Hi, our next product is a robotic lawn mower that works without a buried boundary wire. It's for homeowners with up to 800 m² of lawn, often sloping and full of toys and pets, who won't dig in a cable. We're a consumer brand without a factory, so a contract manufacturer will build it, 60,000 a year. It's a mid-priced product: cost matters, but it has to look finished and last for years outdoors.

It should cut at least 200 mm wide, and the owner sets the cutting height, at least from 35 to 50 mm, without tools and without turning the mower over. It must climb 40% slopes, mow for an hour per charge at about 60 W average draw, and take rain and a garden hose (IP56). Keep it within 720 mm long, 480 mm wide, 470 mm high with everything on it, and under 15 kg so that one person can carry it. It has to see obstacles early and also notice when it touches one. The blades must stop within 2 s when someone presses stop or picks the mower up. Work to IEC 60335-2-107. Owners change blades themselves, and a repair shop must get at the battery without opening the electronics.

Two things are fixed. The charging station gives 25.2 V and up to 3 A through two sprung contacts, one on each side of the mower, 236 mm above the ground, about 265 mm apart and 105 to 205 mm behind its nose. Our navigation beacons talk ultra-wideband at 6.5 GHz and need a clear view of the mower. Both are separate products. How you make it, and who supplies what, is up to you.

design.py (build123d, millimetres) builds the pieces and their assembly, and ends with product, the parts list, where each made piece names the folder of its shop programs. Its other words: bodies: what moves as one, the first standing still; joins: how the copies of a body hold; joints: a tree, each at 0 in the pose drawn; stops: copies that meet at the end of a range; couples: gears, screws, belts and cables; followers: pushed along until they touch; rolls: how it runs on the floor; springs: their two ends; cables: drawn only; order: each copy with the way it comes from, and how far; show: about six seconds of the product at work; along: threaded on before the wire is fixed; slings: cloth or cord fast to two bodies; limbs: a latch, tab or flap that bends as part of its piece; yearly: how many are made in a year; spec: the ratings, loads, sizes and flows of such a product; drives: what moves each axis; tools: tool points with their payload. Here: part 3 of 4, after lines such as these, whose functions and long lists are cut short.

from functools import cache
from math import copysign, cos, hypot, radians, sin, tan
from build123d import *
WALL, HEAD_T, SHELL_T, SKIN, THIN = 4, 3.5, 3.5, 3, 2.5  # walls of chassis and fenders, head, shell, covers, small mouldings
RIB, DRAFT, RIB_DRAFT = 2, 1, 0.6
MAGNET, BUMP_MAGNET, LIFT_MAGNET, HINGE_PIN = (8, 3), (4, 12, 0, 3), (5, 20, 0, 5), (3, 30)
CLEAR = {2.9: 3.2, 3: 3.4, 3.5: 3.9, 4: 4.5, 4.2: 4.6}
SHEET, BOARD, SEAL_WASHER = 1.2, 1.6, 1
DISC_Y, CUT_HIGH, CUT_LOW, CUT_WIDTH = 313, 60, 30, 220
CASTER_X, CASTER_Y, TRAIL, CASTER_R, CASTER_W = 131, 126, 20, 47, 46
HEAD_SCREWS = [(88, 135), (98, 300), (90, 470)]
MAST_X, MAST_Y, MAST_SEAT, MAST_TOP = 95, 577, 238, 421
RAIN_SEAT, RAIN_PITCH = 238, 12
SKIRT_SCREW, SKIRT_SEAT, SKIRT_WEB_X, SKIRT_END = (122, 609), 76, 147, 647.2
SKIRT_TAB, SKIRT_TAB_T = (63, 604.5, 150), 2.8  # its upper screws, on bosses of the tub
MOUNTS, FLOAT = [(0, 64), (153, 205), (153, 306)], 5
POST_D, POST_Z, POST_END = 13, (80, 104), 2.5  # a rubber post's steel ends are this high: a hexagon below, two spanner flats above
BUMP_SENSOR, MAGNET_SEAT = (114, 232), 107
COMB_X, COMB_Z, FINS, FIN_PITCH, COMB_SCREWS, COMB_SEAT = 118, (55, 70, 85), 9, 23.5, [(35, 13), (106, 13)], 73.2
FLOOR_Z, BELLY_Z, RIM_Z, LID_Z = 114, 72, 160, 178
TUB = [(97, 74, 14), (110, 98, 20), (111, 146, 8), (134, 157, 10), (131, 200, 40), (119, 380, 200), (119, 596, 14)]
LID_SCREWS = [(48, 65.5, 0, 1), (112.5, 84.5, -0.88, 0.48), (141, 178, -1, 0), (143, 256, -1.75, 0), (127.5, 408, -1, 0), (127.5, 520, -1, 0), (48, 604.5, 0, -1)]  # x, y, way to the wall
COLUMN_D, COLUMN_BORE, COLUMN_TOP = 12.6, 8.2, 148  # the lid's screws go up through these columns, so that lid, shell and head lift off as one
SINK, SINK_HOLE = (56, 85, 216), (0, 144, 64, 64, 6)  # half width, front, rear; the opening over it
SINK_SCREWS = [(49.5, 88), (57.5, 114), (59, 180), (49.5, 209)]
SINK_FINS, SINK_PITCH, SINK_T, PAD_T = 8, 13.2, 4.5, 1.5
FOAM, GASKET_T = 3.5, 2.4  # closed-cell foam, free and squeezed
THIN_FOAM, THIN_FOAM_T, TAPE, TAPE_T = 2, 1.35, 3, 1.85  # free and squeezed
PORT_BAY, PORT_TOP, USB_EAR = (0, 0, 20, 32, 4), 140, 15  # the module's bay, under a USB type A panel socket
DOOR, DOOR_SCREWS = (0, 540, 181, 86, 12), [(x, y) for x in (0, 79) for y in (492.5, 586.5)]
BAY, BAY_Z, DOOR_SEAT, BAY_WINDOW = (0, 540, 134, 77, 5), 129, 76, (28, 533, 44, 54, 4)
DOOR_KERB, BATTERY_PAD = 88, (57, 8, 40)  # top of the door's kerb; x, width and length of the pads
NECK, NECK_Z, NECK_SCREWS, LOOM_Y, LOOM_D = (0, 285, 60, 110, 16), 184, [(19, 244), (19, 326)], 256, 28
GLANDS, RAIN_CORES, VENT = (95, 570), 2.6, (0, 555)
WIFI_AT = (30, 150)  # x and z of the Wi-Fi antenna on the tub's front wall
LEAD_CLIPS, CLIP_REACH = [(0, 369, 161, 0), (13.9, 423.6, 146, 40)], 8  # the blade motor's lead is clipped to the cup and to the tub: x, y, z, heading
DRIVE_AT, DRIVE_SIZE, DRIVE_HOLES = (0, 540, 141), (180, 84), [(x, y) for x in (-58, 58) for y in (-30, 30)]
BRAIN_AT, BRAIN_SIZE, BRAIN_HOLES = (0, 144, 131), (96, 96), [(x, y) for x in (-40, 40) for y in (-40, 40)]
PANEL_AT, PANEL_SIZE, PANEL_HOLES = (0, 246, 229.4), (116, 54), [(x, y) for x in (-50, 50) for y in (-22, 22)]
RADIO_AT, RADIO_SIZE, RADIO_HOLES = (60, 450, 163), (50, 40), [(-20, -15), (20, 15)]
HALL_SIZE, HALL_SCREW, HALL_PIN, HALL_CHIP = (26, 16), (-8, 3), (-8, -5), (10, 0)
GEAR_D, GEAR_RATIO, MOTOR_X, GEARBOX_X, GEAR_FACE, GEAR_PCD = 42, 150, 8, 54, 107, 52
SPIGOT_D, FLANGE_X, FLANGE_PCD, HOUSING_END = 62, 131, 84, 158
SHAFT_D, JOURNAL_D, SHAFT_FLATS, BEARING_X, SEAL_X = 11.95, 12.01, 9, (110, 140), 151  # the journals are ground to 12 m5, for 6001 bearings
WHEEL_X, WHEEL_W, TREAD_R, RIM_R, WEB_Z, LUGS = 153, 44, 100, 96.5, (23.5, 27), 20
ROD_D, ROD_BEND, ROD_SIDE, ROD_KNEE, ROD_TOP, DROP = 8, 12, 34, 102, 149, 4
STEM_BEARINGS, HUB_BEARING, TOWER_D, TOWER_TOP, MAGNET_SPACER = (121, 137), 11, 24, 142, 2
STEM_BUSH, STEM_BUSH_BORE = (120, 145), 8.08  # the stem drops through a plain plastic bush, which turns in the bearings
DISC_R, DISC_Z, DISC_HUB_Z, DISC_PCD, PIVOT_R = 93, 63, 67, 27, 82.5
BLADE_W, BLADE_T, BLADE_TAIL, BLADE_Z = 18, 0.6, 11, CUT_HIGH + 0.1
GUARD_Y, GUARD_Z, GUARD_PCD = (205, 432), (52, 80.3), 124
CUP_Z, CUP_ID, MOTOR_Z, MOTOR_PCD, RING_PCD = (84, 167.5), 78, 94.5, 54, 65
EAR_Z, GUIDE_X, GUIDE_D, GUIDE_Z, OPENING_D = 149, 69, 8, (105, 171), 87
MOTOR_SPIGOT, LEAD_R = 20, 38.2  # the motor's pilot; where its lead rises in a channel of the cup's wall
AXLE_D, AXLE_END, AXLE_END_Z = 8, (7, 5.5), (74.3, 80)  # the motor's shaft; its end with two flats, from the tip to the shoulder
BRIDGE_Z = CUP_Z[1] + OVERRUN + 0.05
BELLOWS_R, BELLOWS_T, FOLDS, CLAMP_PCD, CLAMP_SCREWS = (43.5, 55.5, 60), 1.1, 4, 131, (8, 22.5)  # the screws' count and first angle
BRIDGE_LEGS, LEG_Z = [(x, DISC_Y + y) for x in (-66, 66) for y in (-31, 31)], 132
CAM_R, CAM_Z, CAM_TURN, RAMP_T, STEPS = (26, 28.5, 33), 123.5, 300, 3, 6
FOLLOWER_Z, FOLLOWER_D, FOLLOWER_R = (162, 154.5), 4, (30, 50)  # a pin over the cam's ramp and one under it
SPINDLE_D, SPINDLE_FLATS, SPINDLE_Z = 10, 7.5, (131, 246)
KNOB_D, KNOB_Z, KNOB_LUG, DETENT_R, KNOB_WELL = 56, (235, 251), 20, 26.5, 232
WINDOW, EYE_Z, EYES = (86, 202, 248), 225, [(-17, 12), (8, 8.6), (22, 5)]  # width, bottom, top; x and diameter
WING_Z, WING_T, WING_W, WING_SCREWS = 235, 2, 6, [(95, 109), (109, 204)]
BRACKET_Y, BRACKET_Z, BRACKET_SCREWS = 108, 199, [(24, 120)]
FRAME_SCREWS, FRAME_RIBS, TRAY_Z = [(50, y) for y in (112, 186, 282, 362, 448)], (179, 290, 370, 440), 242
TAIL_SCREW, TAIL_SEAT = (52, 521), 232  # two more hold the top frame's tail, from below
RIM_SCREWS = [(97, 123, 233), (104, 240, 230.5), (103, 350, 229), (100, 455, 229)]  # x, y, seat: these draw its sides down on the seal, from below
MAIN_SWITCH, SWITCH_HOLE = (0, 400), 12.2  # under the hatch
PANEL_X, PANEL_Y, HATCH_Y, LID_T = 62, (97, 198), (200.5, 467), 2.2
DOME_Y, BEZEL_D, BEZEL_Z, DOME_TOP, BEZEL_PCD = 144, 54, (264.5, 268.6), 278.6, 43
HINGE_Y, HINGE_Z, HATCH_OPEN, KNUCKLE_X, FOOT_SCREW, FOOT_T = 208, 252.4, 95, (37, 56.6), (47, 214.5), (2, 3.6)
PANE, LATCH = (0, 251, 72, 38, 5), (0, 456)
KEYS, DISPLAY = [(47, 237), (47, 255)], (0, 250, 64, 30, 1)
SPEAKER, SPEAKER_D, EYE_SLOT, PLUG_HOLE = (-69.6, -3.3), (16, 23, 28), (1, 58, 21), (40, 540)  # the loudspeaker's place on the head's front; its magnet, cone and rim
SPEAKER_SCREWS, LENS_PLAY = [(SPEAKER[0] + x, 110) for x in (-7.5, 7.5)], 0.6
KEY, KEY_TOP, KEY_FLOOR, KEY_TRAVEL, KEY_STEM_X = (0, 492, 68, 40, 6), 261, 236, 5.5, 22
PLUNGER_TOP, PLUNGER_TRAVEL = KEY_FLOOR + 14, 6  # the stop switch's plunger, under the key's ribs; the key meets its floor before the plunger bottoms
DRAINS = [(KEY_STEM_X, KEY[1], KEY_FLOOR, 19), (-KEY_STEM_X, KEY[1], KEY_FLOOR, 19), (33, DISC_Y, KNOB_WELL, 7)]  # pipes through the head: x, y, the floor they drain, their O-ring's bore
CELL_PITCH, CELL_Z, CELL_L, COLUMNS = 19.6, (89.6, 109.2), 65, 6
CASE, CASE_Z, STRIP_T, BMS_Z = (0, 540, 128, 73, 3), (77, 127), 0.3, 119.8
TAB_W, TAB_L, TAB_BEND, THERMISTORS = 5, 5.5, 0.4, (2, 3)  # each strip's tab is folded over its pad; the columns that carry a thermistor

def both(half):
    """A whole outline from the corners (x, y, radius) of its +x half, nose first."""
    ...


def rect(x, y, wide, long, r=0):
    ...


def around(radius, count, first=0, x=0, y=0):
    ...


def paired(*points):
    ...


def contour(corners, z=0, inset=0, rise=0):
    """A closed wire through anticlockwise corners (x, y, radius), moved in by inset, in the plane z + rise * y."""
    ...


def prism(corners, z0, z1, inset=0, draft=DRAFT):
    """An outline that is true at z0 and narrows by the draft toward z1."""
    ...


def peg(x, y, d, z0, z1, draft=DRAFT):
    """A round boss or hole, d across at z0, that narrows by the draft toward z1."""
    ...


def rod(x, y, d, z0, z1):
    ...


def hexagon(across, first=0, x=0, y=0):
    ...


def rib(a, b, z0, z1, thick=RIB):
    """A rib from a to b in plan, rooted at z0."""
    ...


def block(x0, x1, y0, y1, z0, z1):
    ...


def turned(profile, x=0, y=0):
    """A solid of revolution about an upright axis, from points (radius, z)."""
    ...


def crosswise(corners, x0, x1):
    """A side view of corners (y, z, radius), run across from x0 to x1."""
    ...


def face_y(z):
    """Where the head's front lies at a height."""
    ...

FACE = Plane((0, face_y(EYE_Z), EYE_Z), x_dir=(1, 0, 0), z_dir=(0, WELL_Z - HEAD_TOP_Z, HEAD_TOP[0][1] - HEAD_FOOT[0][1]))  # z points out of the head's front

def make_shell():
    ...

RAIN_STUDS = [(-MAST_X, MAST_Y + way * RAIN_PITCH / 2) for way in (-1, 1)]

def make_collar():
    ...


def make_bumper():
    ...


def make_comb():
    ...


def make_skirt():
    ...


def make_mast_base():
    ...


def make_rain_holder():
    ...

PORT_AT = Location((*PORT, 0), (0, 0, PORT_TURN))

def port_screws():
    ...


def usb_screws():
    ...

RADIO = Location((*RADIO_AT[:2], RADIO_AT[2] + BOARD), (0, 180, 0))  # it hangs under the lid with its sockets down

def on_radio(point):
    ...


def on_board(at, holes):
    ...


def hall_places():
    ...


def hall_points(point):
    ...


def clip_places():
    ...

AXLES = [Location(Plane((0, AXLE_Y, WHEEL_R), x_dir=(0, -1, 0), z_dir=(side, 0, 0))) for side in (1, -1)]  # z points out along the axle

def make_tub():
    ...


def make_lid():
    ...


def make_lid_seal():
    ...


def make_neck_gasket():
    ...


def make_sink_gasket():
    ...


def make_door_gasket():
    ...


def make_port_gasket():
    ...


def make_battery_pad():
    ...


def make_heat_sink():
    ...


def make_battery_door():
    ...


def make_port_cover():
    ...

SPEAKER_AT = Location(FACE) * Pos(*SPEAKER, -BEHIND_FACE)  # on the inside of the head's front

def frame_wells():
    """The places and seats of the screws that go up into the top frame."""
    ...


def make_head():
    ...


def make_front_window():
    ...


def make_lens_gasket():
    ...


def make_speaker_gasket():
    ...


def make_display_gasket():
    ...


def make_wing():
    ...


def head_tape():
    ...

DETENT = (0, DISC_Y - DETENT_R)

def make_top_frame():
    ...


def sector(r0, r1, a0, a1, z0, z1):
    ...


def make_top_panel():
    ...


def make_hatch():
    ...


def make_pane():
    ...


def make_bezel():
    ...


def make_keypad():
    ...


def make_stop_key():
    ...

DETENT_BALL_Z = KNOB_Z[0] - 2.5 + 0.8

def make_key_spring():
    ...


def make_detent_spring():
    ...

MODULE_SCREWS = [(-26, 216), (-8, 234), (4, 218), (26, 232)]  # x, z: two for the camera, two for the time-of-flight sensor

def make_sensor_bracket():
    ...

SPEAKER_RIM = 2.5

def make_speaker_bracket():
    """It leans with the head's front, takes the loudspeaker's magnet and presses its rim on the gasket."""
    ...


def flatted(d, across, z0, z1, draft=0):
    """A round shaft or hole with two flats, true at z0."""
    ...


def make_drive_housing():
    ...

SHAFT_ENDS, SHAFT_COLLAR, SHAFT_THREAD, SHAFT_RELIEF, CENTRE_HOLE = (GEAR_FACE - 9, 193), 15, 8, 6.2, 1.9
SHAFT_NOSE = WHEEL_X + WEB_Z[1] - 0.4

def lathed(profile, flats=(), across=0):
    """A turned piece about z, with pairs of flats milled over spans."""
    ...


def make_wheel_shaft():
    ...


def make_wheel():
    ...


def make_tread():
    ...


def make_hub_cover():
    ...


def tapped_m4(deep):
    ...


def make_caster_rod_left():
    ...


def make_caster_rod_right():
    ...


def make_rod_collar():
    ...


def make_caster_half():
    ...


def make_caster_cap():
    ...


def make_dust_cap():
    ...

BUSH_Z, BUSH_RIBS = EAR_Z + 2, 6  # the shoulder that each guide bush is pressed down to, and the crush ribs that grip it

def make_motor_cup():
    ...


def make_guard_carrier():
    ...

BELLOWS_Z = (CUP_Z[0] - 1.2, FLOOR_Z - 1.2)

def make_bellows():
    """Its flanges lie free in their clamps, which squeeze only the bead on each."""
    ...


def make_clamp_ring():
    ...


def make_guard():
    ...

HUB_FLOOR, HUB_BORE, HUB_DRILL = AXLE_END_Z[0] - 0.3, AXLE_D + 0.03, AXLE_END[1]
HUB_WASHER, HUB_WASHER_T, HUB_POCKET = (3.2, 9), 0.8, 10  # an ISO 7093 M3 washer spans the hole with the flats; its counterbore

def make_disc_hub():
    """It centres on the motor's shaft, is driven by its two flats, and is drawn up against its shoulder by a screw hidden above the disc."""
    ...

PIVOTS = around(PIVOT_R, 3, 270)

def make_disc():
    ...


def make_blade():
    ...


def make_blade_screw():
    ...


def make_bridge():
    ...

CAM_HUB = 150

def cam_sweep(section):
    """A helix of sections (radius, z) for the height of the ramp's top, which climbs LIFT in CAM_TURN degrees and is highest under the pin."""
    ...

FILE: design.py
def cam_section(z):
    inner, wall, outer = CAM_R
    lean = (z - CAM_Z) * tan(radians(RIB_DRAFT))
    return [(inner, CAM_Z), (wall, CAM_Z), (wall + lean, z - RAMP_T), (outer, z - RAMP_T), (outer, z), (inner + lean, z)]


def make_lift_cam():
    inner = CAM_R[0]
    with BuildPart() as cam:
        add([peg(0, 0, 2 * inner + 3, CAM_Z, CAM_Z + THIN), cam_sweep(cam_section), peg(0, 0, 14.8, CAM_Z + 1, CAM_HUB, RIB_DRAFT)])
        add([rib(start, end, CAM_Z + 1, CAM_Z + 8) for start, end in zip(around(6, 3, 30), around(inner + 1, 3, 30))])
        add([flatted(SPINDLE_D + 0.1, SPINDLE_FLATS + 0.1, SPINDLE_Z[0], CAM_HUB + 1, -RIB_DRAFT), peg(0, 0, 9, CAM_Z - 1, SPINDLE_Z[0] - THIN), rod(0, 0, CLEAR[4], CAM_Z, CAM_HUB)], mode=Mode.SUBTRACT)
    return cam.part


CLIP_Z = (BRIDGE_Z - 1.1, BRIDGE_Z + 3.95)
CLIP_GROOVE, GROOVE_Z = (8, 1.3), (CLIP_Z[0] - 0.3, CLIP_Z[1])  # for DIN 6799 clips
KNOB_HUB, SPINDLE_THREAD = KNOB_WELL + 0.6, 9
SPINDLE_PROFILE = [(0, SPINDLE_Z[0]), (4.5, SPINDLE_Z[0]), (5, SPINDLE_Z[0] + 0.5), *[(d / 2, z + up) for z in GROOVE_Z for d, up in ((SPINDLE_D, 0), (CLIP_GROOVE[0], 0), CLIP_GROOVE, (SPINDLE_D, CLIP_GROOVE[1]))], (5, SPINDLE_Z[1] - 1), (4.5, SPINDLE_Z[1]), (0, SPINDLE_Z[1])]
SPINDLE_FLAT_SPANS = [(SPINDLE_Z[0], CAM_HUB + 0.3), (KNOB_HUB - 0.3, SPINDLE_Z[1])]


def make_spindle():
    with BuildPart() as spindle:
        add(lathed(SPINDLE_PROFILE, SPINDLE_FLAT_SPANS, SPINDLE_FLATS))
        add([Plane((0, 0, z), z_dir=(0, 0, way)) * tapped_m4(SPINDLE_THREAD) for z, way in zip(SPINDLE_Z, (-1, 1))], mode=Mode.SUBTRACT)
    return spindle.part


def knob_notches():
    return [Rot(0, 0, 270 - k * CAM_TURN / STEPS) * (Plane.YZ * rod(0, DETENT_BALL_Z - 0.1, 5.2, KNOB_D / 2 - 4.5, KNOB_D / 2 + 2)) for k in range(STEPS + 1)]


def make_knob():
    low, top = KNOB_Z
    r, seat = KNOB_D / 2, SPINDLE_Z[1]
    with BuildPart() as knob:
        add(turned([(0, KNOB_HUB), (7.2, KNOB_HUB), (7.4, top - THIN), (r - 2.9, top - THIN), (r - 2.7, low), (r + 0.1, low), (r - 0.2, top - 1), (r - 1.2, top), (5, top), (4.8, seat + 2), (0, seat + 2)]))
        add([peg(x, y, 3, low, top - 1.5, 2) for x, y in around(r - 0.3, 12, 15)])
        add([sector(r - 1, r + 5, 90 - KNOB_LUG / 2, 90 + KNOB_LUG / 2, low, low + THIN), rib((0, 9), (0, r - 4), top - 0.5, top + 0.8, 1.6)])  # lug for the stops, pointer
        add(knob_notches(), mode=Mode.SUBTRACT)
        add([flatted(SPINDLE_D + 0.1, SPINDLE_FLATS + 0.1, seat, KNOB_HUB - 1, -RIB_DRAFT), rod(0, 0, CLEAR[4], seat - 1, top)], mode=Mode.SUBTRACT)
    return knob.part


# ---------------------------------------------------------------- battery
def column_x(k):
    return (k - (COLUMNS - 1) / 2) * CELL_PITCH


def make_battery_case():
    low, top = CASE_Z
    with BuildPart() as case:
        add(prism(rect(0, 0, *CASE[2:]), top - 2, low, draft=RIB_DRAFT))
        add(prism(rect(0, 0, *CASE[2:]), top - 1, low + 2, 1.8, RIB_DRAFT), mode=Mode.SUBTRACT)
    return case.part


def make_battery_cover():
    top = CASE_Z[1]
    with BuildPart() as cover:
        with BuildSketch(Plane.XY.offset(top)):
            RectangleRounded(*CASE[2:])
            with Locations((PLUG_HOLE[0], 2.5)):
                RectangleRounded(10, 14, 4, mode=Mode.SUBTRACT)
        extrude(amount=-2)
        add([rib((x, -30), (x, 30), top - 1, top - 4, 1.4) for x in (-61.3, 61.3)] + [rib((-58, y), (58, y), top - 1, top - 3, 1.2) for y in (-33.9, 33.9)])
    return cover.part


def make_cell_holder():
    with BuildPart() as holder:  # for twelve 18650 cells
        cells = [(column_x(k), z) for k in range(COLUMNS) for z in CELL_Z]
        add([peg(x, z, 21.3, 0, 8, 1.2) for x, z in cells])
        add([peg(x, z, 18.44, 0, 8, -RIB_DRAFT) for x, z in cells], mode=Mode.SUBTRACT)
    return holder.part


TAB_Z = BMS_Z + BOARD


def strip_blank(columns, top):
    """A strip, flat, with its tab up to `top`."""
    half, (low, high) = (columns - 1) * CELL_PITCH / 2 + 5, CELL_Z
    with BuildPart() as strip:
        with BuildSketch():
            add(Face(contour(both([(half, low - 5, 2), (half, high + 5, 2), (TAB_W / 2, high + 5, 1), (TAB_W / 2, top, 0)]))))
            with Locations((0, sum(CELL_Z) / 2)):
                Circle(1.5, mode=Mode.SUBTRACT)
        extrude(amount=STRIP_T)
    return strip.part


def cell_strip(columns):
    root, top = TAB_Z - 2, TAB_Z + STRIP_T
    fold = [(root, 0, 0), (TAB_Z, 0, TAB_BEND), (TAB_Z, -TAB_L, 0), (top, -TAB_L, 0), (top, STRIP_T, TAB_BEND + STRIP_T), (root, STRIP_T, 0)]
    with BuildPart() as strip:
        add([strip_blank(columns, root), crosswise(fold, -TAB_W / 2, TAB_W / 2)])
    return strip.part


def make_cell_bridge():
    return cell_strip(2)


def make_cell_tab():
    return cell_strip(1)


# ---------------------------------------------------------------- bare boards
BMS_SIZE = (114, CELL_L - 1)


def bare_board(size, holes=(), pins=()):
    with BuildPart() as board:
        with BuildSketch():
            RectangleRounded(*size, 2)
            for points, d in ((holes, CLEAR[2.9]), (pins, 2.2)):
                if points:
                    with Locations(*points):
                        Circle(d / 2, mode=Mode.SUBTRACT)
        extrude(amount=BOARD)
    return board.part


def make_drive_board():
    return bare_board(DRIVE_SIZE, DRIVE_HOLES)


def make_computing_board():
    return bare_board(BRAIN_SIZE, BRAIN_HOLES)


def make_panel_board():
    return bare_board(PANEL_SIZE, PANEL_HOLES)


def make_radio_board():
    return bare_board(RADIO_SIZE, RADIO_HOLES)


def make_hall_board():
    return bare_board(HALL_SIZE, [HALL_SCREW], [HALL_PIN])


def make_protection_board():
    return bare_board(BMS_SIZE)


# ---------------------------------------------------------------- bought parts, to their sizes
@cache
def screw(d, length, head, high, socket=0, point=0.12):
    """A pan or button head screw with a cross recess, or with a hexagon socket."""
    with BuildPart() as piece:
        add(turned([(0, -length), (d / 2 - min(point, 0.4) * d, -length), (d / 2, -length + point * d), (d / 2, 0), (head / 2, 0), (head / 2, (0.15 if socket else 0.5) * high), (0.44 * head, (0.45 if socket else 0.8) * high), (0.27 * head, high), (0, high)]))
        with BuildSketch(Plane.XY.offset(high)):
            if socket:
                RegularPolygon(socket / 2, 6, major_radius=False)
            else:
                Rectangle(0.48 * head, 0.13 * head)
                Rectangle(0.13 * head, 0.48 * head)
        extrude(amount=-0.6 * high, mode=Mode.SUBTRACT)
    return piece.part


def tapping(d, length):
    return screw(d, length, *{2.9: (5.5, 2.4), 3.5: (6.6, 2.9), 4.2: (8, 3.5)}[d], point=0.8)


def pan(d, length):
    return screw(d, length, *{2: (4, 1.6), 3: (5.6, 2.4), 4: (8, 3.1)}[d])


def button(d, length):
    return screw(d, length, *{3: (5.7, 1.65, 2), 4: (7.6, 2.2, 2.5)}[d])


@cache
def ring(bore, outside, z0, z1):
    return lathed([(bore / 2, z0), (outside / 2, z0), (outside / 2, z1), (bore / 2, z1)])


def nut(d, across, high, collar=0):
    with BuildPart() as piece:
        with BuildSketch():
            RegularPolygon(across / 2, 6, major_radius=False)
        extrude(amount=high)
        if collar:
            add(peg(0, 0, across - 0.8, high, high + collar, 20))
        add(rod(0, 0, d, -1, high + collar + 1), mode=Mode.SUBTRACT)
    return piece.part


def o_ring(bore, cord):
    with BuildPart() as piece:
        Torus((bore + cord) / 2, cord / 2)
    return piece.part


def make_ball():
    with BuildPart() as piece:
        Sphere(2.5)
    return piece.part


def shaft_seal(d, outside, wide):
    r, h = d / 2, outside / 2
    return lathed([(r + 1.4, 0), (h - 0.3, 0), (h, 0.6), (h, wide - 0.6), (h - 0.3, wide), (h - 1.4, wide), (h - 1.4, 2), (r + 2.1, 2), (r + 2.4, wide - 0.5), (r + 1.5, wide - 0.4), (r, 0.72 * wide), (r + 1.4, 2), (r + 1.4, 1.3), (r, 0.7), (r, 0.3)])


def make_e_clip():
    with BuildPart() as clip:
        add(ring(8, 16, 0, 1))
        add(prism([(3.4, 0, 0), (5, 9, 0), (-5, 9, 0), (-3.4, 0, 0)], -1, 2, draft=0), mode=Mode.SUBTRACT)
    return clip.part


def make_stem_bush():
    low, top = STEM_BUSH
    r = STEM_BUSH_BORE / 2
    return lathed([(r + 0.4, low), (7.5, low), (7.5, low + 1), (5.01, low + 1), (5.01, top - 0.6), (4.8, top), (r, top), (r, low + 0.4)])


def make_guide_rod():
    r, long = GUIDE_D / 2, GUIDE_Z[1] - GUIDE_Z[0]
    return lathed([(0, 0), (r - 0.6, 0), (r, 0.6), (r, long - 0.6), (r - 0.6, long), (0, long)])


def make_guide_bush():
    r = (GUIDE_D + 0.05) / 2
    return lathed([(r + 0.4, 0), (5.6, 0), (6, 0.4), (6, 15.6), (5.6, 16), (r + 0.4, 16), (r, 15.6), (r, 0.4)])


def make_follower_pin():
    r, long = FOLLOWER_D / 2, FOLLOWER_R[1] - FOLLOWER_R[0]
    return lathed([(0, 0), (r, 0), (r, long), (3.5, long), (3.3, long + 1), (2.1, long + 2), (0, long + 2.4)])


ROTOR_X, CARRIER_X = (MOTOR_X + 7, GEARBOX_X - 5), GEAR_FACE - 17


def make_gear_case():
    r = GEAR_D / 2
    with BuildPart() as case:
        add(lathed([(0, MOTOR_X), (r - 2, MOTOR_X), (r, MOTOR_X + 2), (r, GEARBOX_X - 1), (r - 0.8, GEARBOX_X), (r, GEARBOX_X + 1), (r, GEAR_FACE - 4), (30, GEAR_FACE - 4), (30, GEAR_FACE), (13.92, GEAR_FACE), (13.92, BEARING_X[0] - 0.2), (10.1, BEARING_X[0] - 0.2), (10.1, GEAR_FACE - 4),
                    (17.3, GEAR_FACE - 4), (17.3, CARRIER_X - 0.3), (2.05, CARRIER_X - 0.3), (2.05, ROTOR_X[1] + 0.3), (12, ROTOR_X[1] + 0.3), (12, ROTOR_X[0] - 0.3), (2.05, ROTOR_X[0] - 0.3), (2.05, MOTOR_X + 2.7), (0, MOTOR_X + 2.7)]))
        with Locations((0, 0, GEAR_FACE)), PolarLocations(GEAR_PCD / 2, 4):
            Hole(CLEAR[2.9] / 2, 4)
    return case.part


def make_gear_rotor():
    return lathed([(0, MOTOR_X + 3), (2, MOTOR_X + 3), (2, ROTOR_X[0]), (11.5, ROTOR_X[0]), (11.5, ROTOR_X[1]), (2, ROTOR_X[1]), (2, CARRIER_X - 0.2), (0, CARRIER_X - 0.2)])


def make_gear_output():
    with BuildPart() as carrier:
        add(lathed([(0, CARRIER_X), (17, CARRIER_X), (17, GEAR_FACE - 4.2), (10.05, GEAR_FACE - 4.2), (10.05, BEARING_X[0] - 0.6), (0, BEARING_X[0] - 0.6)]))
        add(flatted(SHAFT_D + 0.06, SHAFT_FLATS + 0.06, SHAFT_ENDS[0] - 0.5, BEARING_X[0]), mode=Mode.SUBTRACT)
    return carrier.part


def make_blade_stator():
    z = MOTOR_Z
    with BuildPart() as stator:
        add(lathed([(4.03, z - 1.8), (MOTOR_SPIGOT / 2 - 0.3, z - 1.8), (MOTOR_SPIGOT / 2, z - 1.5), (MOTOR_SPIGOT / 2, z), (34, z), (34, z + 6), (11, z + 6), (11, z + 8.5), (28, z + 8.5), (28, z + 22), (11, z + 22), (11, z + 24.2), (4.03, z + 24.2)]))
        add([block(-1.2, 1.2, 33, LEAD_R, z + 2, z + 6), rod(0, LEAD_R, 4, z + 2, z + 6)])  # the lead's outlet
        with Locations((0, 0, z + 6)), PolarLocations(MOTOR_PCD / 2, 4):
            Hole(2, 6)
    return stator.part


def make_blade_rotor():
    z, r, end, (tip, shoulder) = MOTOR_Z, AXLE_D / 2, AXLE_END[0] / 2, AXLE_END_Z
    return lathed([(0, tip + 9), (1.5, tip + 9), (1.5, tip), (end - 0.5, tip), (end, tip + 0.5), (end, shoulder), (r - 0.2, shoulder), (r, shoulder + 0.6),
                   (r, z + 24.4), (28.5, z + 24.4), (28.5, z + 7), (34, z + 7), (34, z + 26), (32.6, z + 27.4), (0, z + 27.4)], [AXLE_END_Z], AXLE_END[1])


POST_H = POST_Z[1] - POST_Z[0]


def make_post_stud():
    low = POST_H - POST_END
    return lathed([(0, low), (POST_D / 2, low), (POST_D / 2, POST_H), (2, POST_H), (2, POST_H + 7), (0, POST_H + 7)], [(low + 0.5, POST_H + 1)], 11)


def make_post_rubber():
    r, low, high = POST_D / 2, POST_END, POST_H - POST_END
    return lathed([(0, 7.5), (3, 7.5), (3, low), (r, low), (r, low + 2.5), (4.5, 9), (4.5, POST_H - 9), (r, high - 2.5), (r, high), (0, high)])


def make_post_foot():
    with BuildPart() as foot:
        add([prism(hexagon(POST_D), 0, POST_END, draft=0), rod(0, 0, 6, 0, 7.5)])
        add(rod(0, 0, 4, 0, 6.8), mode=Mode.SUBTRACT)
    return foot.part


def hole_plug(hole, head):
    r = hole / 2
    return lathed([(0, -1.2), (head / 2, -1.2), (head / 2, 0), (r + 0.25, 0), (r + 0.15, 2.8), (r - 0.2, 3.4), (r - 1.1, 3.4), (r - 1.1, 0), (0, 0)])


def make_usb_socket():
    with BuildPart() as socket:
        add([slab(2 * USB_EAR + 8, 11, 0, 3, 4), slab(18, 10, 0, 15, 2)])
        add([block(-6.25, 6.25, -2.56, 2.56, -1, 9), *[rod(x, 0, CLEAR[2.9], -1, 4) for x in (-USB_EAR, USB_EAR)]], mode=Mode.SUBTRACT)
        add(block(-5.5, 5.5, 0.3, 2.1, 0.5, 10))
    return socket.part


def make_thermistor():
    """A film thermistor, as it lies on a cell along z."""
    with BuildPart() as film:
        add(sector(9.2, 9.7, 78, 102, -10, 10))
    return film.part


def make_cell():
    return lathed([(0, 0), (8.8, 0), (9.2, 0.5), (9.2, 63.3), (8.8, 63.8), (3.3, 63.8), (3.3, CELL_L), (0, CELL_L)])


def grommet(bore, *places):
    with BuildPart() as piece:
        add(lathed([(0, -WALL - 2.5), (3.8, -WALL - 2.5), (5, -WALL - 0.6), (5, -WALL), (4.5, -WALL), (4.5, 0), (5.8, 0), (5.8, 1.5), (0, 1.5)]))
        with Locations(*[(0, y, 1.5) for y in places]):
            Hole(bore / 2)
    return piece.part


def make_lead_clip():
    """A P-clip round a lead along y."""
    with BuildPart() as clip:
        add([Plane.XZ * rod(0, 0, 6.4, -3, 3), block(-CLIP_REACH - 3.5, 0, -3, 3, -3.2, -0.8)])
        add([Plane.XZ * rod(0, 0, 4, -4, 4), rod(-CLIP_REACH, 0, CLEAR[2.9], -4, 0)], mode=Mode.SUBTRACT)
    return clip.part


def make_vent():
    return lathed([(2.5, -WALL - 2.5), (3.8, -WALL - 2.5), (5, -WALL - 0.6), (5, -WALL), (4.5, -WALL), (4.5, 0), (7, 0), (7, 2.4), (6, 3.2), (0, 3.2), (0, 1.5), (2.5, 1.5)])


def slab(wide, long, z0, z1, r=1):
    with BuildPart() as piece:
        with BuildSketch(Plane.XY.offset(z0)):
            RectangleRounded(wide, long, r)
        extrude(amount=z1 - z0)
    return piece.part


def disc_of(d, high):
    return lathed([(0, 0), (d / 2, 0), (d / 2, high), (0, high)])

def barrel(x, d, y1):
    """A lens barrel that ends flush with the front window, with its lens sunk in."""
    y, r = face_y(EYE_Z), (d - LENS_PLAY) / 2
    return Plane((x, y, EYE_Z), z_dir=(0, 1, 0)) * turned([(0, 0.2), (0.36 * r, 0.4), (0.6 * r, 1), (0.72 * r, 1), (0.8 * r, 0), (r - 0.3, 0), (r, 0.5), (r, y1 - y), (0, y1 - y)])


def module(x0, x1, eyes, screws):
    with BuildPart() as piece:
        add([block(x0, x1, BRACKET_Y - 9, BRACKET_Y, EYE_Z - 12, EYE_Z + 12), *[barrel(x, d, BRACKET_Y - 8) for x, d in eyes]])
        add([Plane.XZ * rod(x, z, 2, -BRACKET_Y - 1, -BRACKET_Y + 6) for x, z in screws], mode=Mode.SUBTRACT)
    return piece.part


def make_panoramic_camera():
    under = TRAY_Z - SKIN
    with BuildPart() as camera:
        add([lathed([(0, under - 3), (25.5, under - 3), (25.5, under), (18.2, under), (18.2, under - 1.6), (15, under - 1.6), (15, under), (14, under), (14, 267), (12, 269), (9, 269), (8.6, 270.2), (6, 271.6), (3, 272.4), (0, 272.6)]), block(-13, 13, -13, 13, under - 15, under - 2)])
        with Locations((0, 0, under)), PolarLocations(BEZEL_PCD / 2, 3, 90):
            Hole(CLEAR[2.9] / 2, 3)
    return camera.part


def make_dome():
    low = BEZEL_Z[1] - 1.2
    with BuildPart() as dome:
        with BuildSketch(Plane.XZ):
            with BuildLine():
                outer = TangentArc((0, DOME_TOP), (21.05, low + 1.2), tangent=(1, 0))
                inner = TangentArc((0, DOME_TOP - 1.5), (19.4, low), tangent=(1, 0))
                Polyline(outer @ 1, (21.05, low), inner @ 1)
                Line(outer @ 0, inner @ 0)
            make_face()
        revolve(axis=Axis.Z)
    return dome.part


def make_speaker():
    magnet, cone, rim = [d / 2 for d in SPEAKER_D]
    return lathed([(0, -1.6), (5, -1.6), (cone - 0.4, -0.4), (cone, 0), (rim, 0), (rim, -SPEAKER_RIM), (magnet, -SPEAKER_RIM), (magnet, -5), (0, -5)])


def make_ring_terminal():
    with BuildPart() as terminal:
        add([ring(3.2, 6, 0, 0.7), block(-1.5, 1.5, 2.4, 6, 0, 0.7), Plane.XZ * rod(0, 1.7, 3.4, -5.5, -11)])
    return terminal.part


def make_switch():
    return lathed([(0, -16), (6, -16), (6, 0), (8, 0), (8, 2.5), (4.05, 2.5), (4.05, -9), (0, -9)])


def make_mast_socket():
    return lathed([(0, -22), (2.5, -22), (2.5, -17), (8, -17), (8, 0), (11, 0), (11, 2.5), (8, 2.5), (8, 16), (0, 16)])


def make_mast_nut():
    """The antenna's knurled coupling."""
    with BuildPart() as collar:
        add(lathed([(8, 0), (12.4, 0), (12.4, 30), (11.4, 30.6), (12.4, 31.2), (12.4, 33), (11.6, 33.6), (6.7, 33.6), (6.7, 16), (8, 16)]))
        add([Rot(0, 0, 12 * k) * prism([(12.2, 0, 0), (12.6, -1.2, 0), (12.6, 1.2, 0)], 2, 29, draft=0) for k in range(30)], mode=Mode.SUBTRACT)
    return collar.part


def make_whip():
    base = MAST_SEAT + 9.5
    ribs = [point for k in range(5) for point in ((6.5, 302 + 5.4 * k), (7.2, 303 + 5.4 * k), (7.2, 304.6 + 5.4 * k), (6.5, 305.6 + 5.4 * k))]
    return lathed([(r, z - base) for r, z in [(0, base + 16), (6.7, base + 16), (6.7, 300), *ribs, (6.5, 329), (7.4, 329.6), (6.4, MAST_TOP - 1.5), (5, MAST_TOP), (0, MAST_TOP)]])


# ---------------------------------------------------------------- places
def down(x, y, z):
    """A part that goes in from above."""
    return Location((x, y, z))


def up(x, y, z):
    """A part that goes in from below."""
    return Location((x, y, z), (180, 0, 0))


def aimed(at, way):
    return Location(Plane(at, z_dir=way))


HERE, CUTTER = Location(), Location((0, DISC_Y, 0))
STEMS = [Location((side * CASTER_X, CASTER_Y, 0)) for side in (1, -1)]
HUBS = [Location(Plane((side * CASTER_X, CASTER_Y + TRAIL, CASTER_R), x_dir=(0, 1, 0), z_dir=(side, 0, 0))) for side in (1, -1)]  # z points out to the rod's leg
BLADES = [CUTTER * Location((x, y, 0), (0, 0, 270 + 120 * k)) for k, (x, y) in enumerate(PIVOTS)]
CELL_Y = (CASE[1] - CELL_L / 2, CASE[1] + CELL_L / 2)
STRIP_FRONT, STRIP_REAR = [Location(Plane((0, y, 0), x_dir=(-way, 0, 0), z_dir=(0, way, 0))) for y, way in zip(CELL_Y, (-1, 1))]
WALL_LEAN = (RIM_Z - FLOOR_Z) * tan(radians(RIB_DRAFT)) / (RIM_Z + WALL - FLOOR_Z)
WIFI = Location(Plane((WIFI_AT[0], TUB[0][1] + WALL - WALL_LEAN * (WIFI_AT[1] - FLOOR_Z), WIFI_AT[1]), x_dir=(-1, 0, 0), z_dir=(0, 1, WALL_LEAN)))
SOCKET_Z = MAST_SEAT + 7

if __name__ == "__main__":
    short, small, medium, long = tapping(2.9, 9.5), tapping(2.9, 13), tapping(3.5, 13), tapping(3.5, 16)
    hall_board, caster_half, cell, cell_bridge, rod_collar, wing, cell_holder = make_hall_board(), make_caster_half(), make_cell(), make_cell_bridge(), make_rod_collar(), make_wing(), make_cell_holder()
    gear_case, gear_rotor, gear_output, housing, wheel_shaft = make_gear_case(), make_gear_rotor(), make_gear_output(), make_drive_housing(), make_wheel_shaft()
    wheel, tread, hub_cover, blade, blade_screw, keypad, terminal = make_wheel(), make_tread(), make_hub_cover(), make_blade(), make_blade_screw(), make_keypad(), make_ring_terminal()
    large_seal, small_seal, lead_clip, pane, switch = ring(4.5, 7, 0, SEAL_WASHER), ring(4.1, 7.2, 0, SEAL_WASHER), make_lead_clip(), make_pane(), make_switch()
    assembly = Compound(children=[
        HERE * make_tub(),  # Tub-1
        *[up(x, y, DOOR_SEAT) * ring(3, 4, -5, 0) for x, y in paired(*DOOR_SCREWS)],  # Door insert
        *[up(x, y, POST_Z[1]) * ring(4, 5, -8, 0) for x, y in paired(*MOUNTS)],  # Mount insert
        down(*SINK_HOLE[:2], FLOOR_Z - (FOAM + GASKET_T) / 2) * make_sink_gasket(),  # Sink gasket-1
        HERE * make_heat_sink(),  # Heat sink-1
        *[up(x, y, FLOOR_Z - GASKET_T - SINK_T) * long for x, y in paired(*SINK_SCREWS)],  # Sink screw
        down(*BRAIN_AT) * slab(34, 34, -4.25 - PAD_T, -3.75),  # Thermal pad-1
        down(*BRAIN_AT) * slab(40, 40, -4, 0),  # Vision processor-1
        down(*BRAIN_AT) * make_computing_board(),  # Computing board-1
        down(*DRIVE_AT) * make_drive_board(),  # Drive board-1
        *[place * hall_board for place in hall_places()],  # Hall board
        *[down(x, y, z + BOARD) * short for x, y, z in [*[(*at, BRAIN_AT[2]) for at in on_board(BRAIN_AT, BRAIN_HOLES)], *[(*at, DRIVE_AT[2]) for at in on_board(DRIVE_AT, DRIVE_HOLES)], *hall_points(HALL_SCREW)]],  # Board screw
        PORT_AT * down(0, 0, FLOOR_Z - (FOAM + GASKET_T) / 2) * make_port_gasket(),  # Port gasket-1
        PORT_AT * down(0, 0, FLOOR_Z - GASKET_T) * make_port_cover(),  # Port cover-1
        *[up(x, y, FLOOR_Z - GASKET_T - THIN) * small for x, y in port_screws()],  # Port screw
        PORT_AT * down(0, 0, PORT_TOP) * make_usb_socket(),  # Module socket-1
        *[down(x, y, PORT_TOP + 3) * small for x, y in usb_screws()],  # Socket screw
        WIFI * slab(40, 10, 0, 0.5),  # Wi-Fi antenna-1

        *[axle * gear_case for axle in AXLES],  # Gear motor case
        *[axle * gear_rotor for axle in AXLES],  # Gear motor rotor
        *[axle * gear_output for axle in AXLES],  # Gear motor output
        *[axle * housing for axle in AXLES],  # Drive housing
        *[axle * up(x, y, GEAR_FACE - 4) * small for axle in AXLES for x, y in around(GEAR_PCD / 2, 4)],  # Gear motor screw
        *[axle * wheel_shaft for axle in AXLES],  # Wheel shaft
        *[axle * down(0, 0, z) * ring(12, 17.1, 0, 8) for axle in AXLES for z in BEARING_X],  # Wheel bearing inner
        *[axle * down(0, 0, z) * ring(17.7, 28, 0, 8) for axle in AXLES for z in BEARING_X],  # Wheel bearing outer
        *[axle * up(0, 0, SEAL_X + 7) * shaft_seal(SHAFT_D, 22, 7) for axle in AXLES],  # Wheel seal
        *[axle * down(0, 0, FLANGE_X - 1.8) * o_ring(SPIGOT_D - 0.5, 2.5) for axle in AXLES],  # Housing O-ring
        *[axle * down(x, y, FLANGE_X + 3.5) * tapping(4.2, 16) for axle in AXLES for x, y in around(FLANGE_PCD / 2, 4, 45)],  # Housing screw
        *[axle * down(0, 0, WHEEL_X) * wheel for axle in AXLES],  # Wheel
        *[axle * down(0, 0, WHEEL_X) * tread for axle in AXLES],  # Tread
        *[axle * down(0, 0, WHEEL_X + WEB_Z[1]) * ring(8.4, 24, 0, 2) for axle in AXLES],  # Wheel washer
        *[axle * down(0, 0, WHEEL_X + WEB_Z[1] + 2) * nut(8, 13, 6.8, 2.4) for axle in AXLES],  # Wheel nut
        *[axle * down(0, 0, WHEEL_X) * hub_cover for axle in AXLES],  # Hub cover

        STEMS[0] * make_caster_rod_left(),  # Left caster rod-1
        STEMS[1] * make_caster_rod_right(),  # Right caster rod-1
        *[place * rod_collar for stem, hub in zip(STEMS, HUBS) for place in (stem * down(0, 0, STEM_BUSH[0] - 4), hub * down(0, 0, HUB_BEARING + 6))],  # Rod collar
        *[stem * down(0, 0, z) * ring(10, 15.4, 0, 5) for stem in STEMS for z in STEM_BEARINGS],  # Stem bearing inner
        *[stem * down(0, 0, z) * ring(15.95, 19, 0, 5) for stem in STEMS for z in STEM_BEARINGS],  # Stem bearing outer
        *[stem * ring(10.2, 13, STEM_BEARINGS[0] + 5, STEM_BEARINGS[1]) for stem in STEMS],  # Stem spacer
        *[stem * make_stem_bush() for stem in STEMS],  # Stem bush
        *[place * ring(4.3, 12, 0, 1) for stem, hub in zip(STEMS, HUBS) for place in (stem * down(0, 0, ROD_TOP), hub * up(0, 0, -HUB_BEARING - 6))],  # Rod washer
        *[stem * down(0, 0, ROD_TOP + 1) * ring(4.3, 8, 0, MAGNET_SPACER) for stem in STEMS],  # Magnet spacer
        *[stem * down(0, 0, ROD_TOP + 1 + MAGNET_SPACER) * ring(*LIFT_MAGNET) for stem in STEMS],  # Lift magnet
        *[stem * down(0, 0, ROD_TOP + 1 + MAGNET_SPACER + LIFT_MAGNET[3]) * button(4, 16) for stem in STEMS],  # Stem screw
        *[stem * down(0, 0, TOWER_TOP) * make_dust_cap() for stem in STEMS],  # Dust cap
        *[hub * turn * caster_half for hub in HUBS for turn in (HERE, up(0, 0, 0))],  # Caster half
        *[hub * down(0, 0, z) * ring(8, 11.5, 0, 6) for hub in HUBS for z in (HUB_BEARING, -HUB_BEARING - 6)],  # Caster bearing inner
        *[hub * down(0, 0, z) * ring(12.05, 19, 0, 6) for hub in HUBS for z in (HUB_BEARING, -HUB_BEARING - 6)],  # Caster bearing outer
        *[hub * ring(8.2, 11, -HUB_BEARING, HUB_BEARING) for hub in HUBS],  # Caster spacer
        *[hub * up(0, 0, -HUB_BEARING - 7) * button(4, 10) for hub in HUBS],  # Caster screw
        *[hub * up(0, 0, -CASTER_W / 2) * make_caster_cap() for hub in HUBS],  # Caster cap

        *[down(x, DISC_Y, GUIDE_Z[0]) * make_guide_rod() for x in (GUIDE_X, -GUIDE_X)],  # Guide rod
        CUTTER * make_motor_cup(),  # Motor cup-1
        *[down(x, DISC_Y, BUSH_Z) * make_guide_bush() for x in (GUIDE_X, -GUIDE_X)],  # Guide bush
        CUTTER * make_blade_stator(),  # Blade motor stator-1
        CUTTER * make_blade_rotor(),  # Blade motor rotor-1
        CUTTER * down(0, 0, CUP_Z[0]) * shaft_seal(AXLE_D, 22, 7),  # Blade seal-1
        *[CUTTER * up(x, y, MOTOR_Z - SKIN) * large_seal for x, y in around(MOTOR_PCD / 2, 4)],  # Motor screw seal
        *[CUTTER * up(x, y, MOTOR_Z - SKIN - SEAL_WASHER) * pan(4, 8) for x, y in around(MOTOR_PCD / 2, 4)],  # Blade motor screw
        *[place * lead_clip for place in clip_places()],  # Lead clip
        *[place * down(-CLIP_REACH, 0, -0.8) * short for place in clip_places()],  # Clip screw
        CUTTER * make_lift_cam(),  # Lift cam-1
        CUTTER * make_spindle(),  # Spindle-1
        CUTTER * up(0, 0, SPINDLE_Z[0] - THIN) * button(4, 10),  # Spindle screw-1
        CUTTER * down(0, 0, SPINDLE_Z[1] + 2) * button(4, 10),  # Spindle screw-2
        *[CUTTER * down(0, 0, z) * make_e_clip() for z in CLIP_Z],  # Spindle clip
        *[CUTTER * aimed((0, -FOLLOWER_R[0], z), (0, -1, 0)) * make_follower_pin() for z in FOLLOWER_Z],  # Follower pin
        CUTTER * make_bridge(),  # Bridge-1
        *[down(x, y, LEG_Z + THIN) * medium for x, y in BRIDGE_LEGS],  # Bridge screw
        CUTTER * make_bellows(),  # Bellows-1
        CUTTER * make_clamp_ring(),  # Clamp ring-1
        *[CUTTER * up(x, y, BELLOWS_Z[1] - 2.8) * medium for x, y in around(CLAMP_PCD / 2, *CLAMP_SCREWS)],  # Clamp screw
        CUTTER * make_guard_carrier(),  # Guard carrier-1
        *[CUTTER * up(x, y, GUARD_Z[1]) * short for x, y in around(RING_PCD / 2, 4, 45)],  # Carrier screw
        HERE * make_guard(),  # Guard-1
        *[CUTTER * up(x, y, GUARD_Z[1] - WALL) * medium for x, y in around(GUARD_PCD / 2, 4, 45)],  # Guard screw
        CUTTER * make_disc_hub(),  # Disc hub-1
        CUTTER * up(0, 0, HUB_FLOOR) * ring(*HUB_WASHER, 0, HUB_WASHER_T),  # Hub washer-1
        CUTTER * up(0, 0, HUB_FLOOR - HUB_WASHER_T) * button(3, 8),  # Hub screw-1
        CUTTER * make_disc(),  # Disc-1
        *[CUTTER * up(x, y, DISC_HUB_Z) * button(3, 8) for x, y in around(DISC_PCD / 2, 3, 270)],  # Disc screw
        *[place * up(0, 0, CUT_HIGH + 1) * ring(4, 5, -8, 0) for place in BLADES],  # Blade insert
        *[place * down(0, 0, BLADE_Z) * blade for place in BLADES],  # Blade
        *[place * up(0, 0, CUT_HIGH + 1) * blade_screw for place in BLADES],  # Blade screw

        down(0, CASE[1], 0) * make_battery_case(),  # Battery case-1
        *[Location(Plane.XZ.offset(-y)) * cell_holder for y in (CELL_Y[0] + 10, CELL_Y[1] - 2)],  # Cell holder
        *[aimed((column_x(k), CELL_Y[k % 2], z), (0, 1 - 2 * (k % 2), 0)) * cell for k in range(COLUMNS) for z in CELL_Z],  # Cell
        *[Pos(column_x(k + 0.5), 0) * (STRIP_FRONT if k % 2 else STRIP_REAR) * cell_bridge for k in range(COLUMNS - 1)],  # Cell bridge
        *[STRIP_FRONT * Pos(column_x(k), 0) * make_cell_tab() for k in (0, COLUMNS - 1)],  # Cell tab
        *[Location(Plane.XZ.offset(-CASE[1])) * Pos(column_x(k), CELL_Z[1]) * make_thermistor() for k in THERMISTORS],  # Cell thermistor
        down(0, CASE[1], BMS_Z) * make_protection_board(),  # Protection board-1
        down(0, CASE[1], 0) * make_battery_cover(),  # Battery cover-1
        *[down(side * BATTERY_PAD[0], CASE[1], CASE_Z[1] - 0.5) * make_battery_pad() for side in (1, -1)],  # Battery pad
        down(0, DOOR[1], DOOR_SEAT - (THIN_FOAM + THIN_FOAM_T) / 2) * make_door_gasket(),  # Door gasket-1
        HERE * make_battery_door(),  # Battery door-1
        *[up(x, y, BELLY_Z + 1.2) * pan(3, 8) for x, y in paired(*DOOR_SCREWS)],  # Door screw

        HERE * make_lid(),  # Lid-1
        down(0, 0, RIM_Z + GASKET_T - FOAM) * make_lid_seal(),  # Lid seal-1
        *[up(x, y, COLUMN_TOP - WALL) * long for x, y, *_ in paired(*LID_SCREWS)],  # Lid screw
        *[down(x, y, FLOOR_Z) * hole_plug(8, 11) for x, y, *_ in paired(*LID_SCREWS)],  # Column plug
        RADIO * make_radio_board(),  # Radio board-1
        *[up(*on_radio(at), RADIO_AT[2]) * short for at in RADIO_HOLES],  # Radio screw
        up(*GLANDS, LID_Z - WALL) * grommet(1.2, 0),  # Coax grommet-1
        up(-GLANDS[0], GLANDS[1], LID_Z - WALL) * grommet(0.85, -RAIN_CORES / 2, RAIN_CORES / 2),  # Rain grommet-1
        down(*VENT, LID_Z) * make_vent(),  # Vent-1
        down(*NECK[:2], NECK_Z) * make_neck_gasket(),  # Neck gasket-1

        *[down(x, y, POST_Z[0]) * make_post_stud() for x, y in paired(*MOUNTS)],  # Post stud
        *[down(x, y, POST_Z[0]) * make_post_rubber() for x, y in paired(*MOUNTS)],  # Post rubber
        *[down(x, y, POST_Z[0]) * make_post_foot() for x, y in paired(*MOUNTS)],  # Post foot
        HERE * make_bumper(),  # Bumper-1
        *[down(x, y, MAGNET_SEAT) * ring(*BUMP_MAGNET) for x, y in paired(BUMP_SENSOR)],  # Bump magnet
        *[down(x, y, MAGNET_SEAT + BUMP_MAGNET[3]) * short for x, y in paired(BUMP_SENSOR)],  # Magnet screw
        *[up(x, y, POST_Z[0] - WALL) * button(4, 10) for x, y in paired(*MOUNTS)],  # Post screw
        *[down(x, y, POST_Z[0] - 10) * hole_plug(13, 16.4) for x, y in paired(*MOUNTS)],  # Mount plug
        HERE * make_comb(),  # Comb-1
        *[up(x, y, COMB_SEAT) * medium for x, y in paired(*COMB_SCREWS)],  # Comb screw
        HERE * make_skirt(),  # Skirt-1
        *[up(x, y, SKIRT_SEAT - 4) * long for x, y in paired(SKIRT_SCREW)],  # Skirt screw
        *[down(x, y, z + SKIRT_TAB_T) * medium for x, y, z in paired(SKIRT_TAB)],  # Skirt tab screw

        HERE * make_shell(),  # Shell-1
        HERE * make_collar(),  # Collar-1
        down(MAST_X, MAST_Y, MAST_SEAT) * make_mast_base(),  # Antenna base-1
        down(MAST_X, MAST_Y, SOCKET_Z) * make_mast_socket(),  # Antenna socket-1
        up(MAST_X, MAST_Y, MAST_SEAT - SHELL_T) * nut(16, 19, 3),  # Socket nut-1
        down(MAST_X, MAST_Y, SOCKET_Z + 2.5) * make_mast_nut(),  # Antenna coupling-1
        down(MAST_X, MAST_Y, SOCKET_Z + 2.5) * make_whip(),  # Antenna whip-1
        down(-MAST_X, MAST_Y, RAIN_SEAT) * make_rain_holder(),  # Rain holder-1
        *[down(x, y, RAIN_SEAT + 3) * button(3, 12) for x, y in RAIN_STUDS],  # Rain stud
        *[up(x, y, RAIN_SEAT - SHELL_T) * Rot(0, 0, 270) * terminal for x, y in RAIN_STUDS],  # Rain terminal
        *[up(x, y, RAIN_SEAT - SHELL_T - 0.7) * nut(3, 5.5, 2.4, 1.6) for x, y in RAIN_STUDS],  # Rain nut

        HERE * make_head(),  # Head-1
        *[up(x, y, LID_Z - WALL) * large_seal for x, y in paired(*HEAD_SCREWS)],  # Head screw seal
        *[up(x, y, LID_Z - WALL - SEAL_WASHER) * tapping(4.2, 25) for x, y in paired(*HEAD_SCREWS)],  # Head screw
        *[up(x, y, LID_Z) * tapping(3.5, 19) for x, y in paired(*NECK_SCREWS)],  # Neck screw
        HERE * make_front_window(),  # Front window-1
        Location(FACE) * down(0, -0.55, -3.05) * make_lens_gasket(),  # Lens gasket-1
        SPEAKER_AT * down(0, 0, -THIN_FOAM) * make_speaker_gasket(),  # Speaker gasket-1
        SPEAKER_AT * down(0, 0, -THIN_FOAM_T) * make_speaker(),  # Speaker-1
        HERE * make_speaker_bracket(),  # Speaker bracket-1
        HERE * make_sensor_bracket(),  # Sensor bracket-1
        HERE * module(-29, -5, EYES[:1], MODULE_SCREWS[:2]),  # Front camera-1
        HERE * module(1, 29, EYES[1:], MODULE_SCREWS[2:]),  # Depth sensor-1
        *[aimed((x, BRACKET_Y + SHEET, z), (0, 1, 0)) * ring(2.2, 5, 0, 0.3) for x, z in MODULE_SCREWS],  # Module washer
        *[aimed((x, BRACKET_Y + SHEET + 0.3, z), (0, 1, 0)) * pan(2, 6) for x, z in MODULE_SCREWS],  # Module screw
        *[down(x, y, BRACKET_Z + SHEET) * short for x, y in paired(*BRACKET_SCREWS) + SPEAKER_SCREWS],  # Bracket screw
        *[place * wing for place in (down(0, 0, WING_Z), Location((0, 0, WING_Z + WING_T), (0, 180, 0)))],  # Charging wing
        *[down(x, y, WING_Z + WING_T) * Rot(0, 0, copysign(90, x)) * terminal for x, y in paired(WING_SCREWS[1])],  # Wing terminal
        *[down(x, y, WING_Z + WING_T + 0.7 * (y > 150)) * short for x, y in paired(*WING_SCREWS)],  # Wing screw
        HERE * head_tape(),  # Head seal-1
        *[down(x, y, level - SKIN - 2.5) * o_ring(bore - 0.4, 2) for x, y, level, bore in DRAINS[:2]],  # Key drain O-ring
        *[down(x, y, level - SKIN - 2.5) * o_ring(bore - 0.4, 2) for x, y, level, bore in DRAINS[2:]],  # Well drain O-ring

        HERE * make_top_frame(),  # Top frame-1
        *[down(x, y, z) * small_seal for x, y, z in paired(*[(*at, TRAY_Z) for at in FRAME_SCREWS]) + [(x, y, seat - WALL - SEAL_WASHER) for x, y, seat in frame_wells()]],  # Frame screw seal
        *[down(x, y, TRAY_Z + SEAL_WASHER) * medium for x, y in paired(*FRAME_SCREWS)],  # Frame screw
        *[up(x, y, TAIL_SEAT - WALL - SEAL_WASHER) * long for x, y in paired(TAIL_SCREW)],  # Tail screw
        *[up(x, y, seat - WALL - SEAL_WASHER) * long for x, y, seat in paired(*RIM_SCREWS)],  # Rim screw
        down(0, DOME_Y, 0) * make_panoramic_camera(),  # Panoramic camera-1
        down(0, DOME_Y, TRAY_Z - SKIN - 0.8) * o_ring(31, 2),  # Camera O-ring-1
        down(0, DOME_Y, 0) * make_bezel(),  # Bezel-1
        down(0, DOME_Y, 0) * make_dome(),  # Dome-1
        *[up(x, y, TRAY_Z - SKIN - 3) * small for x, y in around(BEZEL_PCD / 2, 3, 90, 0, DOME_Y)],  # Camera screw

        down(*PANEL_AT) * make_panel_board(),  # Panel board-1
        down(*DISPLAY[:2], 0) * slab(*DISPLAY[2:4], PANEL_AT[2] + BOARD, TRAY_Z - SKIN - THIN_FOAM_T),  # Display-1
        down(*DISPLAY[:2], TRAY_Z - SKIN - THIN_FOAM_T) * make_display_gasket(),  # Display gasket-1
        *[down(x, (KEYS[0][1] + KEYS[1][1]) / 2, 0) * keypad for x, _ in paired(KEYS[0])],  # Keypad
        *[up(x, y, PANEL_AT[2]) * short for x, y in on_board(PANEL_AT, PANEL_HOLES)],  # Panel screw
        down(0, DISC_Y, KNOB_WELL - 1.5) * o_ring(9.6, 2),  # Spindle O-ring-1
        down(*DETENT, KNOB_WELL - 13) * make_detent_spring(),  # Detent spring-1
        down(*DETENT, DETENT_BALL_Z) * make_ball(),  # Detent ball-1
        CUTTER * make_knob(),  # Knob-1
        down(*KEY[:2], 0) * make_stop_key(),  # Stop key-1
        *[down(x, KEY[1], KEY_FLOOR) * make_key_spring() for x in (KEY_STEM_X, -KEY_STEM_X)],  # Key spring
        *[up(x, KEY[1], KEY_FLOOR - SKIN) * ring(4.3, 12, 0, 1) for x in (KEY_STEM_X, -KEY_STEM_X)],  # Key washer
        *[up(x, KEY[1], KEY_FLOOR - SKIN - 1) * medium for x in (KEY_STEM_X, -KEY_STEM_X)],  # Key screw
        down(*KEY[:2], KEY_FLOOR) * switch,  # Stop switch-1
        down(*KEY[:2], PLUNGER_TOP - 16) * disc_of(8, 16),  # Stop plunger-1
        down(*MAIN_SWITCH, TRAY_Z) * switch,  # Main switch-1
        down(*MAIN_SWITCH, TRAY_Z - 6) * disc_of(8, 11),  # Main switch button-1
        *[up(x, y, z - SKIN) * nut(12, 14, 2.5) for x, y, z in ((*KEY[:2], KEY_FLOOR), (*MAIN_SWITCH, TRAY_Z))],  # Switch nut
        HERE * make_top_panel(),  # Top panel-1
        *[down(x, y, TRAY_Z + FOOT_T[1]) * short for x, y in paired(FOOT_SCREW)],  # Hinge screw
        HERE * make_hatch(),  # Hatch-1
        down(*PANE[:2], 255) * pane,  # Pane-1
        down(*DISPLAY[:2], TRAY_Z - 0.5) * pane,  # Pane-2
        *[aimed((side * (PANEL_X + 0.3), HINGE_Y, HINGE_Z), (-side, 0, 0)) * disc_of(*HINGE_PIN) for side in (1, -1)],  # Hinge pin
        *[down(*LATCH, TRAY_Z + z) * disc_of(*MAGNET) for z in (1, 4)],  # Latch magnet
    ])


# ---------------------------------------------------------------- product
def made(material, finish, **more):
    return dict(material=material, finish=finish, **more)


def unit(name, finish, material, grams, **more):
    return dict(bought=name, finish=finish, material=material, grams=grams, **more)


def stock(name, finish="stainless steel"):
    return dict(bought=name, finish=finish)


def thread(d, pitch, start, end, male=False):
    return {"male": male, "d": d, "pitch": pitch, "from": list(start), "to": list(end)}


def each(piece, *numbers):
    """Copies of a piece: all n of them, or those with the numbers given."""
    return [f"{piece}-{k}" for k in (range(1, numbers[0] + 1) if len(numbers) == 1 else numbers)]


def put(copies, way=None, travel=40, **more):
    step = {"put": [copies] if isinstance(copies, str) else copies, **more}
    return {**step, "from": list(way), "travel": travel} if way else step


def group(name, way, travel, *steps):
    return [{"group": name, "steps": list(steps)}, put("@" + name, way, travel)]


def hinge(name, on, at, axis, **more):
    return dict(name=name, type="hinge", on=on, moves=name, at=list(at), axis=list(axis), **more)


def slide(name, on, at, axis, low, high, **more):
    return dict(name=name, type="slide", on=on, moves=name, at=list(at), axis=list(axis), range=[low, high], **more)


def cable(d, colour, *corners, moving=0):
    """A cable along corners, bent round each at 3.6 diameters; its first `moving` corners ride on the cutting unit."""
    points = [Vector(p) for p in corners]
    ways = [(b - a).normalized() for a, b in zip(points, points[1:])]
    stations = [(0, points[0], ways[0])]
    for k, (a, b) in enumerate(zip(ways, ways[1:]), 1):
        reach = 3.6 * d * tan(radians(a.get_angle(b)) / 2)
        stations += [(k, points[k] - a * reach, a), (k, points[k] + b * reach, b)]
    stations.append((len(ways), points[-1], ways[-1]))
    return {"d": d, "finish": colour + " rubber", "through": [["height" if k < moving else "frame", [round(v, 2) for v in at], [round(v, 3) for v in way]] for k, at, way in stations]}


def cores(*corners):
    """The three leads of a Hall board, side by side: supply, signal and ground."""
    return [cable(1, colour, *[Vector(p) + Vector(0.9, 1.25, 0.9) * k for p in corners]) for k, colour in ((-1, "red"), (0, "white"), (1, "black"))]


def onto(at, plug, level):
    """The last two corners of a cable that comes down, or up, into a board's socket from a level."""
    x, y = at[0] + plug[0], at[1] + plug[1]
    return [(x, y, level), (x, y, at[2] + (BOARD + 1 if level > at[2] else -1))]


SILVER, CHARCOAL, BLACK, GLOSS = "#b4b6bd paint", "#34363a plastic", "#232426 plastic", "#0b0b0d paint"
UP, DOWN, FORE, AFT = (0, 0, 1), (0, 0, -1), (0, -1, 0), (0, 1, 0)
SIDES = [("left", 1, (1, 0, 0), (-1, 0, 0)), ("right", 2, (-1, 0, 0), (1, 0, 0))]  # name, number, outward, inward
GEAR_MOTOR = "brushless planetary gear motor 42 mm with Hall sensors, 24 V 25 W, gearbox 150:1, 40 rpm, 4 N m, hollow output"
SPEED = 21.6 / 24  # of their rated speed the motors reach on the battery
BLADE_MOTOR = "brushless outer-rotor mower motor 68 mm with Hall sensors, 24 V 75 W, 2800 rpm, 0.25 N m"
POST = "waisted rubber buffer mount 13 x 24 M4, stud with spanner flats and tapped hexagon foot"
STOP_SWITCH = f"sealed push switch M12 with panel seal, normally closed, positive opening (IEC 60947-5-1), opens after 0.8 mm +-0.3 mm, forced open by 2 mm, total travel {PLUNGER_TRAVEL} mm at least, 30 V 1 A"
ANTENNA = "UWB whip antenna 6.5 GHz with N plug"
POWER_SWITCH = "sealed latching push switch M12 with panel seal, on-off, 30 V 1 A"

MADE = {  # all foam is closed-cell EPDM sponge
    "Tub": made("PC-ABS", BLACK), "Lid": made("PC-ABS", BLACK), "Lid seal": made("foam", "grey foam"),
    "Heat sink": made("aluminium A380", "aluminium"), "Sink gasket": made("foam", "grey foam"),
    "Port cover": made("PC-ABS", BLACK), "Port gasket": made("foam", "grey foam"), "Neck gasket": made("foam", "grey foam"),
    "Battery door": made("PC-ABS", BLACK), "Door gasket": made("foam", "grey foam"), "Battery pad": made("foam", "grey foam"),
    "Battery case": made("PC-ABS V0", "#2b4a7a plastic"), "Battery cover": made("PC-ABS V0", "#2b4a7a plastic"), "Cell holder": made("PC-ABS V0", BLACK),
    "Cell bridge": made("steel DC01", "nickel"), "Cell tab": made("steel DC01", "nickel"),
    **{name: made("FR4", "green plastic") for name in ("Drive board", "Computing board", "Panel board", "Radio board", "Hall board", "Protection board")},
    "Drive housing": made("PBT-GF30", BLACK), "Wheel": made("PP-GF30", BLACK), "Tread": made("TPE", "#2a2b2d rubber"), "Hub cover": made("ASA", CHARCOAL),
    "Wheel shaft": made("stainless steel 303", "stainless steel", threads=[thread(8, 1.25, (0, 0, SHAFT_NOSE + 2), (0, 0, SHAFT_ENDS[1]), True)]),
